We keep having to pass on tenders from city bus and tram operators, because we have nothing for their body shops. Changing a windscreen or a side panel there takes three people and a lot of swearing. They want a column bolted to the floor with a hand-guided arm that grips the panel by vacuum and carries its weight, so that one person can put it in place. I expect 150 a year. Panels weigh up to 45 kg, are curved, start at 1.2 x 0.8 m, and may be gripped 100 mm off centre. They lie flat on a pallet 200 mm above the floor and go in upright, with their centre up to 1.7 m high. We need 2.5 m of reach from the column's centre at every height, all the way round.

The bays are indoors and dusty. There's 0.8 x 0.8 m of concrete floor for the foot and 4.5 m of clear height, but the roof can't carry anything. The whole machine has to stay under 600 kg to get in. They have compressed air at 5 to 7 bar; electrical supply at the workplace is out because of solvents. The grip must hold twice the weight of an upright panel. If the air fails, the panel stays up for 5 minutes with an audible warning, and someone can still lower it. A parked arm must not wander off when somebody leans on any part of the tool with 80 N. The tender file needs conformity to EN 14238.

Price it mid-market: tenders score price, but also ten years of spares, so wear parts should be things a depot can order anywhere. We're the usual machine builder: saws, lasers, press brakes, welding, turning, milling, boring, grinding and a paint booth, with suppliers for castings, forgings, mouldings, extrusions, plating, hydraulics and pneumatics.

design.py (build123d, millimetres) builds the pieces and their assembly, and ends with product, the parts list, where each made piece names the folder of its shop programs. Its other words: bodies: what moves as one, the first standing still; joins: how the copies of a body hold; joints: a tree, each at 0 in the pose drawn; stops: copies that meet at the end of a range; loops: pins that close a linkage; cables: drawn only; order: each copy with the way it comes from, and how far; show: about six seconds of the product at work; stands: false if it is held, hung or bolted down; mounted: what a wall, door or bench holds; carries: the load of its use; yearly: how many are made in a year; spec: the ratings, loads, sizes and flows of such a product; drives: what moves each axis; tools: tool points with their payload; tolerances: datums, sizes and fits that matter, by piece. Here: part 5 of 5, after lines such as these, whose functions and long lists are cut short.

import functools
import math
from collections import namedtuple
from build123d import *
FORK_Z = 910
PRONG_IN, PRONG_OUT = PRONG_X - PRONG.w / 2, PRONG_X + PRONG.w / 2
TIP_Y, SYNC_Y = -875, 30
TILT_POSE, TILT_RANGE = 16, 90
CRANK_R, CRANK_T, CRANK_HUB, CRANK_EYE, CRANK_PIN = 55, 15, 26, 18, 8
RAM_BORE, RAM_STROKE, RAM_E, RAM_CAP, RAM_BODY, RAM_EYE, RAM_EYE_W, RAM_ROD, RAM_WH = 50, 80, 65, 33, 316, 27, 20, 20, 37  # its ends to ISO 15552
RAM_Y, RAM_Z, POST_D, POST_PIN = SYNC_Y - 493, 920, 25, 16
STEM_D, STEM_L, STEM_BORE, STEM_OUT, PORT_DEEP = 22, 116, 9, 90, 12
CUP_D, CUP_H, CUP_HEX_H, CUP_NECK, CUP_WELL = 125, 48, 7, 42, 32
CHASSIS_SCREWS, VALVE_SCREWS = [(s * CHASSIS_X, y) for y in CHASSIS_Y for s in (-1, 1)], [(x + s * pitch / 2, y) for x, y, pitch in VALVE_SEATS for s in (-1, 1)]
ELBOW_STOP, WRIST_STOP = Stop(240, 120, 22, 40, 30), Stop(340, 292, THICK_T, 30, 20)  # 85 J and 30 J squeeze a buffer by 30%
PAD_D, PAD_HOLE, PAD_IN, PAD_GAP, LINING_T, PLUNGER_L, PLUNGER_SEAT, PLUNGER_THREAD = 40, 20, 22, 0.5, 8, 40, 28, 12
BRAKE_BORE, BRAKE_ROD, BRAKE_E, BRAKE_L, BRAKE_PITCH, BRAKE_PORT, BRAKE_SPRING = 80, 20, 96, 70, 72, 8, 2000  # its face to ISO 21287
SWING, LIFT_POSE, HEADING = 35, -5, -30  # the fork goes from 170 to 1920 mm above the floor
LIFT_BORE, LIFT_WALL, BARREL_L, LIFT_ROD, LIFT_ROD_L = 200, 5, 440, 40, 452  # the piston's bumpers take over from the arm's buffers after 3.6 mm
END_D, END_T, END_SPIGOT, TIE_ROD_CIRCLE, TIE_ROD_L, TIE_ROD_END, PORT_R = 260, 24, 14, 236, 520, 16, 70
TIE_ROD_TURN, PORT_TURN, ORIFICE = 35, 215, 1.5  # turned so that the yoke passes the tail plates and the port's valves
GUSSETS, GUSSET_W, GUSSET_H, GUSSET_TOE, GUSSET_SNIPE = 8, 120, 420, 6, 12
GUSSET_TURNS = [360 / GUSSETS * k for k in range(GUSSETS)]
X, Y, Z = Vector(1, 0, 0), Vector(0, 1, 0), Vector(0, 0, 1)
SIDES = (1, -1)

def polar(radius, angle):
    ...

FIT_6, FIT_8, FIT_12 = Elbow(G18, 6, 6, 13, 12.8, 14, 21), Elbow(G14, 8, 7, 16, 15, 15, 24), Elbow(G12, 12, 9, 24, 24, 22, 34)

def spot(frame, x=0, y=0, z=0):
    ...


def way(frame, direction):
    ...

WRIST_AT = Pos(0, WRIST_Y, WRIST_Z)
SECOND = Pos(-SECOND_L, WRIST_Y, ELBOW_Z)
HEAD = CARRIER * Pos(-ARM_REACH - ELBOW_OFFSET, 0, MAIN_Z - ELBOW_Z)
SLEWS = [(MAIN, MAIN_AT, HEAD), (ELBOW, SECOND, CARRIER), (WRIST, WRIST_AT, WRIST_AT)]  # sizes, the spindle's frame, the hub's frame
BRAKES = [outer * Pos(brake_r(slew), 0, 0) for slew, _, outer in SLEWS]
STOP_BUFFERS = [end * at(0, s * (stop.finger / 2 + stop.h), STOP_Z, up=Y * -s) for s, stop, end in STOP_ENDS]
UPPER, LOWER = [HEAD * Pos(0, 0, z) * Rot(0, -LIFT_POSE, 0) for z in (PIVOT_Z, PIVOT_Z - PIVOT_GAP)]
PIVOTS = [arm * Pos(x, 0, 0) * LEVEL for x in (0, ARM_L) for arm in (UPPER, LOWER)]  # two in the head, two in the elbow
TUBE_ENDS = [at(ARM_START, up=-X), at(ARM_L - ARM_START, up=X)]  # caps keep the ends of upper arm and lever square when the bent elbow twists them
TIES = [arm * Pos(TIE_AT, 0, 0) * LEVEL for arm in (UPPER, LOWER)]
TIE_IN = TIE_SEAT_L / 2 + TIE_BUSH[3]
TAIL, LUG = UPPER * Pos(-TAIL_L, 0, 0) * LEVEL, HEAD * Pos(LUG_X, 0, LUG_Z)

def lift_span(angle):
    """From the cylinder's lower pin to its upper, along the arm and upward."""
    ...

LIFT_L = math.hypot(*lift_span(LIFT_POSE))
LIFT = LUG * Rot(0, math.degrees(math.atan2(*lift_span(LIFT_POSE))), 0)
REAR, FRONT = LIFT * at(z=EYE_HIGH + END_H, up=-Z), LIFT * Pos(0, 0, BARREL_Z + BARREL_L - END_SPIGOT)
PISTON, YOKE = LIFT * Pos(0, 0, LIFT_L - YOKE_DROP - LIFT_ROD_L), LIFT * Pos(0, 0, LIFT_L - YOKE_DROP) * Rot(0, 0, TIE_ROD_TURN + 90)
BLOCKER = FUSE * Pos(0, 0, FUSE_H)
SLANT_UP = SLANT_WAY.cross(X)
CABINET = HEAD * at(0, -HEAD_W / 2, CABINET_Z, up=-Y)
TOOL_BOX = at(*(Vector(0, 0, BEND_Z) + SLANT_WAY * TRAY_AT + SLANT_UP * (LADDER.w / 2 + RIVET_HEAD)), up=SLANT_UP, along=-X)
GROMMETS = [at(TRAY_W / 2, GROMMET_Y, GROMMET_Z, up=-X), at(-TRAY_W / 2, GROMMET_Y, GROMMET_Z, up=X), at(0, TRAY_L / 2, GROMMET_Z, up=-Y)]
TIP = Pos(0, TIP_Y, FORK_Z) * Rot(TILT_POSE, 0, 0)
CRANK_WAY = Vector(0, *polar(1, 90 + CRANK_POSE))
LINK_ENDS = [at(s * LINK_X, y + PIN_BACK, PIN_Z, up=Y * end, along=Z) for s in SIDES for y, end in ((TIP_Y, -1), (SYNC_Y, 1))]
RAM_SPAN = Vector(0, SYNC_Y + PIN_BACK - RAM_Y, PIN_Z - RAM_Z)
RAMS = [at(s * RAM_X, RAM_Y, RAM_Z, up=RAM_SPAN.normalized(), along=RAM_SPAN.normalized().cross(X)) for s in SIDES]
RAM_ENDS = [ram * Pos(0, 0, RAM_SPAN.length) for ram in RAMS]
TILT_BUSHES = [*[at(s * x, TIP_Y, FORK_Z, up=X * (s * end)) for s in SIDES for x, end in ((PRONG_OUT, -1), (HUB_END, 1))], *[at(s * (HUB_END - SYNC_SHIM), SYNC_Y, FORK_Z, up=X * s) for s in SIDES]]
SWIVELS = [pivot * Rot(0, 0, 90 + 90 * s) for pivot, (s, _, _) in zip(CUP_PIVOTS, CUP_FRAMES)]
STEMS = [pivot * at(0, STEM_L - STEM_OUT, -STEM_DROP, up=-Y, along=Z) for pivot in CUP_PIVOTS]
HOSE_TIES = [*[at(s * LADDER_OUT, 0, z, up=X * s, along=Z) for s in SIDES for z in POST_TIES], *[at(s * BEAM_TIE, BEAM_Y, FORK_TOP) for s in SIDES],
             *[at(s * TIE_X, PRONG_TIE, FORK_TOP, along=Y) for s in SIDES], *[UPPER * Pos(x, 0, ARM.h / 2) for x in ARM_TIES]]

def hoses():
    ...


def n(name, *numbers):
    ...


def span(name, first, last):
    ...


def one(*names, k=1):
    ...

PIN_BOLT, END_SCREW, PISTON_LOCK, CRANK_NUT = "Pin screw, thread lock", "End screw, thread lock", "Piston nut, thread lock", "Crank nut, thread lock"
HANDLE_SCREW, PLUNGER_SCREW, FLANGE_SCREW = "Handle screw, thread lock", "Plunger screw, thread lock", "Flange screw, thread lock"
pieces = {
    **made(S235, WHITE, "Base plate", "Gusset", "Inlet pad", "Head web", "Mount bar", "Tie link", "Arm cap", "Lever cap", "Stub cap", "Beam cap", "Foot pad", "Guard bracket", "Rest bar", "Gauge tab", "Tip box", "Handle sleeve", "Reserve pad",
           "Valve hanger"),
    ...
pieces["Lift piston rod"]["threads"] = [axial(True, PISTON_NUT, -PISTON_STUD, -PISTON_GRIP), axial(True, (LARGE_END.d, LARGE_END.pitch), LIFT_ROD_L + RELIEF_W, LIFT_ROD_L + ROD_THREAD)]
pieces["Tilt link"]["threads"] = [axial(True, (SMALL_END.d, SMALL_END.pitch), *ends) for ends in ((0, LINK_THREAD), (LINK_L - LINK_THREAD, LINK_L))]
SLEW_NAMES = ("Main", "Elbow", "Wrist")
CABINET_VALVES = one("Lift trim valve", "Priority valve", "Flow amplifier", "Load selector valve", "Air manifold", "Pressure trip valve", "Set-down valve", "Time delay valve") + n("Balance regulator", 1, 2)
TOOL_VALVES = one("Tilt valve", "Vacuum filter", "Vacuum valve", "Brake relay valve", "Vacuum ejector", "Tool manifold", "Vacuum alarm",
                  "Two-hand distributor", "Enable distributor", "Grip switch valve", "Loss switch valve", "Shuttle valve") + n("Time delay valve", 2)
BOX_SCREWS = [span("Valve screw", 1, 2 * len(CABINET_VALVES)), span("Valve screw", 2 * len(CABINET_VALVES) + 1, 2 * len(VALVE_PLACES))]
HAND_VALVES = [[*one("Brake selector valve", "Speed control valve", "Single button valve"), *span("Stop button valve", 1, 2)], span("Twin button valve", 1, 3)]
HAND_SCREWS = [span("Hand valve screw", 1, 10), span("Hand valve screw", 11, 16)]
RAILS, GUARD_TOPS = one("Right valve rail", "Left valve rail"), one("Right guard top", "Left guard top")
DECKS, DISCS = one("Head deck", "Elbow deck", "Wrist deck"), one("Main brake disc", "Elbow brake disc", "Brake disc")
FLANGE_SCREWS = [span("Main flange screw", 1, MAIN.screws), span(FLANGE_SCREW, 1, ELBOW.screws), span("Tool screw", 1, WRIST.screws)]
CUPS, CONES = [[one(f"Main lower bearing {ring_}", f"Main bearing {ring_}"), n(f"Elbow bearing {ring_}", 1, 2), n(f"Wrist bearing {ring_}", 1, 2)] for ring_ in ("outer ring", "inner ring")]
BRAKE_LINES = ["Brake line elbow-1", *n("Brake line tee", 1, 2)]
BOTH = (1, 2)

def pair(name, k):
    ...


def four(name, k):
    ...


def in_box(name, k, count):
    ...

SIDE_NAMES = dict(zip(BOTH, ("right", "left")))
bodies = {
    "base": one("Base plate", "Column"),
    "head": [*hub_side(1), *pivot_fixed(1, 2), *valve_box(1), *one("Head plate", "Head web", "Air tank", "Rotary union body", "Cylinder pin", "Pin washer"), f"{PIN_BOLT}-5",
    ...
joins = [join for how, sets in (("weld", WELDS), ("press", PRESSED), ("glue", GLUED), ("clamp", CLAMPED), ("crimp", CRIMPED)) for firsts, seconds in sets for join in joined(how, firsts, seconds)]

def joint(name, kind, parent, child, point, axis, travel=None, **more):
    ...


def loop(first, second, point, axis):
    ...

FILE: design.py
def ram_length(angle):
    """Pin to pin of a tilt cylinder with its crank at that angle from upright."""
    y, z = polar(CRANK_R, 90 + angle)
    return math.hypot(SYNC_Y + y - RAM_Y, FORK_Z + z - RAM_Z)


ARM_WAY, ARM_SIDE, LIFT_WAY = way(HEAD, X), way(HEAD, Y), way(LIFT, Z)
LIFT_RANGE, TILT_TRAVEL = (-SWING - LIFT_POSE, SWING - LIFT_POSE), (-TILT_POSE, TILT_RANGE - TILT_POSE)
ELBOW_TRAVEL, WRIST_TRAVEL = (HEADING - ELBOW_STOP.range / 2, HEADING + ELBOW_STOP.range / 2), (-WRIST_STOP.range / 2, WRIST_STOP.range / 2)
CUPS_DOWN = {"tilt": TILT_TRAVEL[1]}  # the stroke's lower end is for a lying panel: upright cup bars meet the floor first
joints = [
    joint("slew", "hinge", "base", "head", HEAD.position, Z),
    joint("lift", "hinge", "head", "upper arm", PIVOTS[0].position, -ARM_SIDE, LIFT_RANGE, after=CUPS_DOWN, holds_by=one("Lift cylinder barrel", "Piston seal")),  # the air in the cylinder holds it, not the seal's friction
    joint("lever pivot", "hinge", "head", "lever", PIVOTS[1].position, -ARM_SIDE),
    joint("elbow pivot", "hinge", "upper arm", "elbow", PIVOTS[2].position, ARM_SIDE),
    *[joint(f"tie pivot {k}", "hinge", "upper arm", f"tie link {k}", spot(TIES[0], 0, s * TIE_IN, 0), ARM_SIDE) for k, s in zip(BOTH, SIDES)],
    joint("lift barrel pivot", "hinge", "head", "lift barrel", LUG.position, ARM_SIDE),
    joint("lift stroke", "slide", "lift barrel", "lift piston", PISTON.position, LIFT_WAY, [round(math.hypot(*lift_span(s * SWING)) - LIFT_L - s, 1) for s in SIDES], after=CUPS_DOWN),
    joint("elbow", "hinge", "elbow", "second arm", SECOND.position, Z, ELBOW_TRAVEL),
    joint("wrist", "hinge", "second arm", "tool", WRIST_AT.position, Z, WRIST_TRAVEL),
    joint("tilt", "hinge", "tool", "sync shaft", (0, SYNC_Y, FORK_Z), X, TILT_TRAVEL),  # ends 1 mm before the ends of its cylinders
    *[item for (k, side), s in zip(SIDE_NAMES.items(), SIDES) for item in (
        joint(f"{side} tip pivot", "hinge", "tool", f"{side} tip", (s * PRONG_OUT, TIP_Y, FORK_Z), X),
        joint(f"{side} link pivot", "hinge", "sync shaft", f"{side} link", LINK_ENDS[2 * k - 1].position, X),
        joint(f"{side} tilt barrel pivot", "hinge", "tool", f"{side} tilt barrel", RAMS[k - 1].position, X),
        joint(f"{side} tilt stroke", "slide", f"{side} tilt barrel", f"{side} tilt rod", RAM_ENDS[k - 1].position, RAM_SPAN.normalized(),
              [round(ram_length(end * TILT_RANGE / 2) - RAM_SPAN.length - end / 2, 1) for end in SIDES]))],
    # The spring drives the upper lining onto the disc, and then lifts the caliper until the lower lining meets it too.
    *[item for name, body, brake in zip(map(str.lower, SLEW_NAMES), ("head", "elbow", "second arm"), BRAKES) for item in (
        joint(f"{name} caliper float", "slide", body, f"{name} caliper", brake.position, Z, (0, PAD_GAP)),
        joint(f"{name} brake", "slide", f"{name} caliper", f"{name} brake pad", brake.position, -Z, (0, 2 * PAD_GAP), after={f"{name} caliper float": PAD_GAP}))],
]
loops = [loop("lever", "elbow", PIVOTS[3].position, ARM_SIDE), loop("lift piston", "upper arm", TAIL.position, ARM_SIDE),
         *[loop(f"tie link {k}", "lever", spot(TIES[1], 0, s * TIE_IN, 0), ARM_SIDE) for k, s in zip(BOTH, SIDES)],
         *[item for k, side in SIDE_NAMES.items() for item in (loop(f"{side} link", f"{side} tip", LINK_ENDS[2 * k - 2].position, X), loop(f"{side} tilt rod", "sync shaft", RAM_ENDS[k - 1].position, X))]]
stops = [{"joint": name, "at": end, "between": between} for name, end, between in (
    *[("lift", end, ["Tail plate-1", f"Lift buffer-{k}"]) for k, end in enumerate(LIFT_RANGE, 1)],
    ("elbow", ELBOW_TRAVEL[0], ["Stop ring-1", "Stop buffer-2"]), ("elbow", ELBOW_TRAVEL[1], ["Stop ring-1", "Stop buffer-1"]),
    ("wrist", WRIST_TRAVEL[0], ["Stop post-1", "Wrist stop buffer-2"]), ("wrist", WRIST_TRAVEL[1], ["Stop post-1", "Wrist stop buffer-1"]))]


# ---------------------------------------------------------------- order of assembly

def put(names, direction=None, travel=60, **more):
    step = {"put": [names] if isinstance(names, str) else names, **more}
    return step if direction is None else {**step, "from": [round(v, 5) for v in direction], "travel": travel}


def each(names, directions, travel=60):
    return [put(name, direction, travel) for name, direction in zip(names, directions)]


def group(name, *steps):
    return {"group": name, "steps": [s for step in steps for s in (step if isinstance(step, list) else [step])]}


ACROSS, OUTWARD = (ARM_SIDE, -ARM_SIDE), (X, -X)


def fit_hub(k):
    """Both cups are pressed in; the lower cone is laid in its cup and shut in by the seal."""
    (low, high), name = CUPS[k - 1], SLEW_NAMES[k - 1]
    return [put(high, Z, 760 if k == 1 else 280), put([low, CONES[k - 1][0]], -Z, 80), put(f"{name} shaft seal-1", -Z, 30), put(f"Grease nipple-{k}", way(SLEWS[k - 1][2], X), 30)]


def fit_spindle(k):
    """A spanner reaches the bolts of column and elbow from the side, under the deck; the tool's screws go in from below."""
    return [put(DISCS[k - 1], Z, 40), put(f"{SLEW_NAMES[k - 1]} spindle-1", Z, 60), *[put("Stop ring-1", Z, 240)] * (k == 2), put(FLANGE_SCREWS[k - 1], -Z if k == 3 else Z, 80),
            *[put(pair("Stop ring dowel", 1), Z, 70)] * (k == 2)]


def lock_slew(k):
    """Spacer, upper cone, tab washer, nut and cap; then the caliper slides onto the disc from the side, and sleeves, shim and cylinder go in from above."""
    name, out = SLEW_NAMES[k - 1], way(SLEWS[k - 1][2], X)
    return [group(f"{name} cap", put(f"{name} dust cap-1"), put(f"{name} cap O-ring-1", Z, 10), put(f"{name} felt ring-1", -Z, 10)),
            *[put(part, Z, 720 if k == 1 else 260) for part in (f"{name} cone spacer-1", CONES[k - 1][1], *one(f"{name} tab washer", f"{name} lock nut"), f"@{name} cap")],
            group(f"{name} caliper", put(f"Brake caliper-{k}"), put(f"Brake lining-{k}", Z, 70)), put(f"@{name} caliper", out.cross(Z), 240), put(four("Caliper sleeve", k), Z, 25), put(f"Caliper shim-{k}", Z, 20),
            group(f"{name} brake cylinder", put(one("Brake cylinder body", "Brake cylinder rod", k=k)), put(f"Brake plunger-{k}", -Z, 30), put(f"{PLUNGER_SCREW}-{k}", -Z, 70),
                  put(f"Brake lining-{3 + k}", -Z, 10), put(BRAKE_LINES[k - 1], out, 20)),
            put(f"@{name} brake cylinder", Z, 70), put(four("Caliper screw", k), Z, 105)]


def fit_stops(k, buffer):
    return [put(pair("Stop block", k), -Z, 10), *each(pair(buffer, 1), [way(place, Z) for place in STOP_BUFFERS[2 * k - 2:]], 20)]


def fit_pivot_bearings(*numbers):
    return [step for k in numbers for step in (put(one("Pivot bearing outer ring", "Pivot bearing inner ring", k=2 * k - 1), ARM_SIDE, 40), put(f"Bearing spacer-{k}", -ARM_SIDE, 140),
                                               put(one("Pivot bearing outer ring", "Pivot bearing inner ring", k=2 * k), -ARM_SIDE, 40),
                                               *each(pair("Pivot circlip", k), ACROSS, 12), put(f"Pivot collar-{k}", -ARM_SIDE, 12))]


def pin_pivot(k):
    return [put(f"Pivot sleeve-{k}", ARM_SIDE, 30), put(f"Pivot pin-{k}", -ARM_SIDE, 190), put(f"{PIN_BOLT}-{k}", ARM_SIDE, 40)]


def pin_cylinder(k):
    return [put(f"Cylinder pin-{k}", -ARM_SIDE, 190), put(f"Pin washer-{k}", ARM_SIDE, 20), put(f"{PIN_BOLT}-{4 + k}", ARM_SIDE, 40)]


def fill_box(k):
    box = (CABINET, TOOL_BOX)[k - 1]
    up = way(box, Z)
    return group(f"valve box {k}", put(f"Valve box-{k}"),
                 group(f"valves {k}", put(f"Valve chassis-{k}"), put((CABINET_VALVES, TOOL_VALVES)[k - 1], up, 20), put(BOX_SCREWS[k - 1], -up, 20)), put(f"@valves {k}", up, 140),
                 put(in_box("Chassis screw", k, len(CHASSIS_SCREWS)), -up, 20), put(in_box("Chassis nut", k, len(CHASSIS_SCREWS)), up, 140),
                 each(in_box("Grommet", k, len(GROMMETS)), [-way(box * place, Z) for place in GROMMETS], 15))


def close_box(k):
    box = (CABINET, TOOL_BOX)[k - 1]
    return [put(f"Valve box lid-{k}", way(box, Z), 40), *each([pair("Lid screw", 2 * k - 1), pair("Lid screw", 2 * k)], (way(box, X), -way(box, X)), 15)]


def handlebar(k, out):
    return [group(f"valve rail {k}", put(RAILS[k - 1]), put(HAND_VALVES[k - 1], Y, 20), put(HAND_SCREWS[k - 1], -Y, 25)),
            group(f"handlebar {k}", put(f"Handlebar-{k}"), put(f"Handle grip-{k}", along=f"Handlebar-{k}"), put(pair("Handle plug", k), -out, 100),
                  put(f"@valve rail {k}", -Y, 80), put(pair("Rail bolt", k), -Y, 45), put(pair("Rail nut", k), Y, 15)),
            put(f"@handlebar {k}", out, 40), put(pair(HANDLE_SCREW, k), -out, 65)]


def cup_holder(j, s):
    """A cup on its stem in its swivel block, screwed to a bar clamp."""
    front, inward = way(STEMS[j - 1], Z), way(SWIVELS[j - 1], X)
    return group(f"cup holder {j}", put(f"Swivel block-{j}"), put(f"Cup stem-{j}", front, 70), put(f"Stem screw-{j}", inward, 40), put(f"Vacuum elbow-{j}", -front, 15),
                 put(one("Cup fitting", "Suction cup", k=j), front, 20), put(f"Cup clamp-{j}", -inward, 30), put(f"Swivel screw-{j}", -inward, 80), put(pair("Pinch screw", j), -inward, 50))


def tilt_side(k, s):
    out, bar, ram, pin_way = X * s, way(TIP, Z), RAM_SPAN.normalized(), X.cross(CRANK_WAY)
    ends = lambda j: one("Tilt rod end", "Tilt rod end ball", k=j)
    return [
        group(f"tip {k}", put(f"Tip box-{k}"), put(f"Stub shaft-{k}", out, 90), put(f"Centre clamp-{k}", -out, 20), put(pair("Centre bolt", k), -out, 70),
              *[put(nut, None, path=[list(out * 16), list(bar * (70 * end))]) for nut, end in zip(pair("Centre nut", k), (-s, s))]),
        put(f"@tip {k}", -out, 70),
        group(f"link {k}", put(f"Tilt link-{k}"), each(pair("Tilt jam nut", k), (-Y, Y), 40), put(ends(2 * k - 1), -Y, 30), put(ends(2 * k), Y, 30),
              put(n("Crank shim", k, k + 2), out, 10), put(n("Crank", k, k + 2), out, 10), put(one("Front crank screw", "Rear crank screw", k=k), -out, 85), put(f"{CRANK_NUT}-{k}", out, 25)),
        put(f"Sync shim ring-{k}", out, 30), put(f"@link {k}", out, 110), put(n("Crank spring pin", k, k + 2), pin_way, 60), put(f"Crank spacer-{k}", out, 50),
        group(f"tilt cylinder {k}", put(one("Tilt cylinder body", "Tilt cylinder rod", k=k)), put(f"Tilt jam nut-{4 + k}", ram, 40), put(ends(4 + k), ram, 30), each(pair("Tilt flow control", k), (-ram, ram), 15)),
        put(f"@tilt cylinder {k}", out, 90), put(f"{CRANK_NUT}-{2 + k}", out, 25), put(f"End washer-{4 + k}", out, 20), put(f"{END_SCREW}-{4 + k}", out, 25),
        group(f"guard {k}", put(GUARD_TOPS[k - 1]), put(f"Guard skirt-{k}", -Z, 70)), put(f"@guard {k}", Z, 150), put(four("Guard screw", k), Z, 20),
        put(f"Cup bar-{k}", bar, 360), put(pair("Pinch screw", 4 + k), -out, 50),
        cup_holder(2 * k - 1, s), put(f"@cup holder {2 * k - 1}", bar, 130), cup_holder(2 * k, s), put(f"@cup holder {2 * k}", -bar, 90), *each(pair("Bar plug", k), (bar, -bar), 20),
        put(pair("Bar tie", k), in_place="tied")]


def arm_weldment(name, tube_, caps, ears, bosses, tie):
    return group(name, put(tube_), each(caps, [way(UPPER * end, Z) for end in TUBE_ENDS], 10), each(ears, ACROSS * 2, 20), put(n("Pivot boss", *bosses), ARM_SIDE, 130),
                 put(f"Tie pin-{tie}", ARM_SIDE, 110), fit_pivot_bearings(*bosses))


# Each weldment is sized and painted before parts are fitted to it, and the hoses are pulled before the union and the lids go on; these steps are left out
order = [
    put("Base plate-1"), put("Column-1", Z, 20), *each(span("Gusset", 1, GUSSETS), [Vector(*polar(1, turn), 1).normalized() for turn in GUSSET_TURNS], 40), put("Column cap-1", Z, 20), put(pair("Inlet pad", 1), -Y, 20),
    put("Hose bush-1", -Y, 20), put(one("Air service unit", "Column stop button valve"), -Y, 20), put(four("Inlet screw", 1), -Y, 25), *fit_spindle(1),

    group("head", put("Main hub-1"), put("Head deck-1", -Z, 20), *each(pair("Cylinder lug", 1), [-ARM_WAY] * 2, 240), put(four("Mount bar", 1), Z, 300), put("Head plate-1", Z, 30),
          put(pair("Head upright", 1), Z, 20), put("Head web-1", -ARM_WAY, 30), put("Valve hanger-1", -ARM_WAY, 10), fit_hub(1),
          put("Lowering valve-1", -ARM_WAY, 10), put(pair("Lowering valve screw", 1), ARM_WAY, 25)),
    put("@head", Z, 320), *lock_slew(1), put(one("Rotary union stem", "Rotary union body"), Z, 700),
    *[step for k, s in zip(BOTH, SIDES) for step in (group(f"lift buffer {k}", put(f"Buffer pin-{k}"), put(f"Lift buffer-{k}", ARM_SIDE, 140)), put(f"@lift buffer {k}", ARM_WAY * s, 70))],
    *each([pair("Buffer screw", k) for k in BOTH], ACROSS, 40),

    arm_weldment("lever", "Parallel lever-1", pair("Lever cap", 1), pair("Arm ear", 1) + pair("Arm ear", 3), (2, 4), 2), put("@lever", way(LOWER, X), 200), *pin_pivot(2),
    arm_weldment("upper arm", "Upper arm-1", pair("Arm cap", 2), pair("Tail plate", 1) + pair("Arm ear", 2), (1, 3), 1), put("@upper arm", Z, 160), *pin_pivot(1),
    group("elbow", put("Elbow hub-1"), put("Elbow deck-1", -Z, 20), each(pair("Elbow end plate", 1), ACROSS, 30), put("Elbow shelf-1", Z, 220), fit_stops(1, "Stop buffer"), fit_hub(2)),
    put("@elbow", ARM_WAY, 130), *pin_pivot(3), *pin_pivot(4),
    *[step for k, out in zip(BOTH, ACROSS) for step in (group(f"tie link {k}", put(f"Tie link-{k}"), put(pair("Tie bush", k), -out, 20)), put(f"@tie link {k}", out, 25),
                                                        put(n("End washer", k, k + 2), out, 15), put(n(END_SCREW, k, k + 2), out, 25))],

    group("front cover", put("Lift cylinder front cover-1"), put("Rod bush-1", -LIFT_WAY, 30), put("Rod seal-1", LIFT_WAY, 20), put("Seal circlip-1", LIFT_WAY, 15), put("Cover O-ring-2", -LIFT_WAY, 15),
          put("Piston bumper-2", -LIFT_WAY, 15), put("Hose burst valve-1", LIFT_WAY, 20), put("Blocking valve-1", LIFT_WAY, 20), put("Orifice tee-1", LIFT_WAY, 15)),
    group("stop yoke", put("Stop yoke-1"), each([pair("Stroke buffer", k) for k in BOTH], (-LIFT_WAY, LIFT_WAY), 10)),

    group("piston", put("Lift piston-1"), put("Piston seal-1", LIFT_WAY, 25), put("Piston guide band-1", in_place="opened"), put("Piston O-ring-1", LIFT_WAY, 10),
          put("Lift piston rod-1", LIFT_WAY, 60), put(f"{PISTON_LOCK}-1", -LIFT_WAY, 35)),
    group("cylinder eye", put("Cylinder eye-1"), each(pair("Flanged bush", 1), ACROSS, 20)),
    group("lift cylinder", put("Lift cylinder rear cover-1"), put("Cover O-ring-1", LIFT_WAY, 15), put("Piston bumper-1", LIFT_WAY, 15), put("Breather-1", -LIFT_WAY, 15), put("@cylinder eye", -LIFT_WAY, 20),
          put(four("Eye screw", 1), -LIFT_WAY, 100), put("Lift cylinder barrel-1", LIFT_WAY, 30), put("@piston", LIFT_WAY, 200), put("@front cover", LIFT_WAY, 400),
          put(pair("Tie rod", 1) + pair("Stop rod", 1), LIFT_WAY, 540), put(four("Tie rod nut", 1), -LIFT_WAY, 25), put(four("Tie rod nut", 2), LIFT_WAY, 510),
          *[put(pair("Stroke stop nut", k), LIFT_WAY, 490) for k in (2, 1)], put("@stop yoke", LIFT_WAY, 280), *[put(pair("Stroke stop nut", k), LIFT_WAY, 60) for k in (3, 4)],
          put("Lift jam nut-1", LIFT_WAY, 70), put(one("Lift rod end", "Lift rod end ball"), LIFT_WAY, 55)),
    put("@lift cylinder", -ARM_WAY, 220), *pin_cylinder(1), *each(pair("Tail spacer", 1), ACROSS, 40), *pin_cylinder(2),
    put("Air tank-1", ARM_SIDE, 30), put(four("Tank screw", 1), ARM_SIDE, 25), fill_box(1), put("@valve box 1", -ARM_SIDE, 30), put(four("Cabinet screw", 1), -ARM_SIDE, 160), *close_box(1),

    group("second arm", put("Second arm-1"), each(pair("Arm cap", 1), (-X, X), 10), put("Slew pad-1", Z, 10), put("Wrist deck-1", -Z, 10), put("Wrist shelf-1", Z, 10), put("Wrist hub-1", Z, 160),
          put(n("Hose bush", 2, 3), Z, 40), fit_stops(2, "Wrist stop buffer"), fit_hub(3), fit_spindle(2), put("Arm pad-1", -Z, 130)),
    put("@second arm", -Z, 240), *lock_slew(2),

    group("tool", put("Beam-1"), put("Reserve pad-1", Y, 10), each(pair("Beam cap", 1), OUTWARD, 10), put(pair("Foot pad", 1), Z, 10), put(pair("Prong", 1), -Y, 10), put(pair("Beam cap", 2), -Y, 10),
          each(pair("Tip cheek", 1), OUTWARD, 10), each(pair("Tip hub", 1), OUTWARD, 20), each(pair("Sync hub", 1), OUTWARD, 80), each(pair("Cylinder post", 1), OUTWARD, 80), put(four("Guard bracket", 1), Z, 10),
          put(pair("Ladder foot", 1), Z, 20), put("Rest bar-1", Y, 70), put(pair("Ladder post", 1), Z, 30), put("Rung-1", -Y, 50), put(pair("Handle stub", 1), Y, 10), put(pair("Stub cap", 1), Y, 10),
          each([pair("Handle sleeve", k) for k in BOTH], OUTWARD, 45), put("Gauge tab-1", Y, 10), put(pair("Ladder slant", 1), Z, 40), put("Crown plate-1", Z, 10), put(one("Tool pad", "Stop post"), Z, 10),
          put("Vacuum elbow-5", Y, 15), each(span("Flanged bush", 3, 8), [way(bush, Z) for bush in TILT_BUSHES], 25), put("Sync shaft-1", X, 1330), tilt_side(1, 1), tilt_side(2, -1),
          handlebar(1, X), handlebar(2, -X), put("Vee rest-1", -Y, 70), put(pair("Rest washer", 1), -Y, 70), put(pair("Rest screw", 1), -Y, 70), put("Vacuum gauge-1", Y, 20), put("Gauge nut-1", -Y, 45),
          put(four("Rivet nut", 1), SLANT_UP, 20), fill_box(2), put("@valve box 2", SLANT_UP, 30), put(four("Box screw", 1), SLANT_UP, 160), close_box(2),
          each(span("Hose tie", 1, 10), [way(tie, Z) for tie in HOSE_TIES], 10), put(pair("Bundle tie", 1), in_place="tied"), fit_spindle(3)),
    put("@tool", -Z, 190), *lock_slew(3), put(span("Hose tie", 11, 13), way(UPPER, Z), 10),
]

LIFT_AREA = math.pi / 4 * (LIFT_BORE ** 2 - LIFT_ROD ** 2)  # 200 mm bore, so that this tool and its load are lifted at 5 bar
TILT_AREA = math.pi / 4 * (2 * RAM_BORE ** 2 - RAM_ROD ** 2)  # to raise the panel; 91% of it lowers the panel
TILT_LEVER = (ram_length(-TILT_RANGE / 2) - ram_length(1 - TILT_RANGE / 2)) / math.radians(1) / 1000  # the shortest, with the panel upright
LOW_BAR, HIGH_BAR, LIFT_BAR, PAYLOAD = 5, 7, 5, 45  # the supply's range, and the most that the trim valve gives the lift
LIPS = [spot(stem, z=STEM_L + CUP_HEX_H + CUP_H) for stem in STEMS]
# Down onto a panel on a pallet, up with it, round and upright to the line, set it down, and back: slew, lift, elbow, wrist, tilt, seconds
CYCLE = [(0, -25, 0, 0, 74, 1.4), (0, 12, 0, 0, 74, 1.3), (50, 15, -70, 90, -16, 2), (50, 3, -70, 90, -16, 0.8), (0, 0, 0, 0, 0, 1.7)]


def drive(name, by, area, lever, speed, most):
    """What a piston of that area gives on that lever, in metres, at the lowest supply pressure and at the most, less 5% for its seals; the valves that lock the air in are its brake."""
    return {"joint": name, "by": by, "rated": round(0.95 * area * LOW_BAR / 10 * lever), "peak": round(0.95 * area * most / 10 * lever), "speed": speed, "brake": True}


product = {
    "name": "Pneumatic column manipulator arm with a four-cup vacuum fork",
    "yearly": 150,
    "pieces": pieces, "bodies": bodies, "joins": joins, "joints": joints, "loops": loops, "stops": stops, "order": order,
    # The three slews are moved by hand and parked by their brakes.
    "drives": [drive("lift stroke", one("Lift cylinder barrel", "Lift piston"), LIFT_AREA, 1, 80, LIFT_BAR),
               drive("tilt", one("Tilt cylinder body", "Tilt cylinder rod"), 2 * TILT_AREA, TILT_LEVER, 30, HIGH_BAR),
               *[{"joint": f"{name.lower()} brake", "by": one("Brake cylinder body", "Brake cylinder rod", k=k), "rated": BRAKE_SPRING, "peak": BRAKE_SPRING, "speed": 20} for k, name in enumerate(SLEW_NAMES, 1)]],
    "tools": [{"on": "Cup bar-1", "at": list(sum(LIPS, Vector()) / len(LIPS)), "payload_kg": PAYLOAD}],  # midway between the four cups; both bars share the load
    # There is no electric supply. Air at 5 to 7 bar, up to 900 l/min, in 12 mm: service unit -> column stop button -> rotary union -> non-return valve -> tank -> priority valve -> manifold.
    #   Each signal has a 4 mm tube of its own, numbered at both ends.
    # Stop: ahead of the tank's non-return valve -> trip valve (4.5 bar) -> both stop buttons on the tool in series -> enable air, which pilots the lift's blocking valve and feeds every other
    #   button and both vacuum switches. Any stop button, a failing supply or a split tube vents it: the lift is shut off both ways, the tilt locks, the brakes set, and the vacuum stays.
    # Lowering after a stop: the shrouded button under the head bleeds the cylinder through a 1.5 mm orifice while it is held, 0.05 m/s at the tool. It needs no supply.
    # Lift, 590 N a bar at the tool: no-load and load regulators (3.4 and 4.15 bar) -> selector -> trim valve (speed regulator -> up and down buttons: up to 0.5 bar more or less) -> amplifier's pilot;
    #   manifold -> amplifier, throttled to 0.4 m/s at the tool -> blocking valve -> burst valve -> the rod side of the cylinder. The burst valve shuts by itself if the 12 mm hose comes off.
    # Vacuum: ejector with its non-return valve -> 11 l of reserve in beam, prongs and ladder -> vacuum valve -> filter -> an open 8 mm tube to each cup. Gauge and switches tap the filter,
    #   so they read the cups: one open cup holds it to about -45 kPa. At -70 kPa the four cups hold 2.9 times an upright panel by friction (0.5).
    # Pick-up, with the second hand: the button opens the vacuum valve (its pilot is the dominant one); -70 kPa for 1.5 s (grip switch, timer) sets the selector to load, where it stays as the vacuum fades.
    # Release, with the second hand, or a lost panel (loss switch, weaker than -20 kPa) -> shuttle -> unload, which sets the selector to no-load (the dominant pilot). Only when the cylinder has been
    #   under 3.6 bar for 1.5 s, so that the panel rests on something (set-down valve, timer), does it go on to the vacuum valve, which shuts the reserve and vents the cups.
    # Warning: the whistle sounds when the vacuum is weaker than -70 kPa. It is fed ahead of the priority valve, which keeps the tank's last 4 bar from the ejector. With a leak of 0.8 l/min
    #   and the ejector stopped at -75 kPa, it sounds from 0.7 to 8.3 minutes; an upright panel slips after 7.
    # Tilt: tool manifold -> tilt valve, piloted by its buttons with the second hand -> 8 mm -> both cylinders, throttled in and out. Their areas are 1.1 to 1, so the trapped air stays under 8 bar.
    # Brakes: enable air -> brake selector -> relay valve -> 6 mm -> wrist, elbow and main brake, which it lifts; without it their springs hold 210, 300 and 410 N m.
    "cables": hoses(),
    "show": [{"move": dict(zip(("slew", "lift", "elbow", "wrist", "tilt"), pose)), "seconds": seconds} for *pose, seconds in CYCLE]
            + [{"move": {f"{name.lower()} {part}": travel for name in SLEW_NAMES for part, travel in (("caliper float", PAD_GAP), ("brake", 2 * PAD_GAP))} | {"slew": 0, "elbow": 0, "wrist": 0}, "seconds": 0.3}],
    "carries": [{"on": four("Cup stem", 1), "newtons": round(9.81 * PAYLOAD)}],
    "stands": False, "mounted": ["Base plate-1"],
    "spec": {"grams": 465000,
             "loads": [{"in": "Lift cylinder barrel-1", "bar": HIGH_BAR}], "mates": [["Cup stem-1", "G3/8"], ["Wrist spindle-1", "PCD 120"]],
             "flows": [{"of": "air", "bar": HIGH_BAR, "in": list(spot(BLOCKER, FIT_12.reach - 3, 0, FIT_12.height)), "out": list(spot(FRONT, *polar(PORT_R, PORT_TURN), -20)), "bore": 7}]},
    "tolerances": {"together": [["Stop ring", "Elbow spindle"], ["Elbow spindle", "Slew pad"], ["Stop ring", "Slew pad"]]},
}
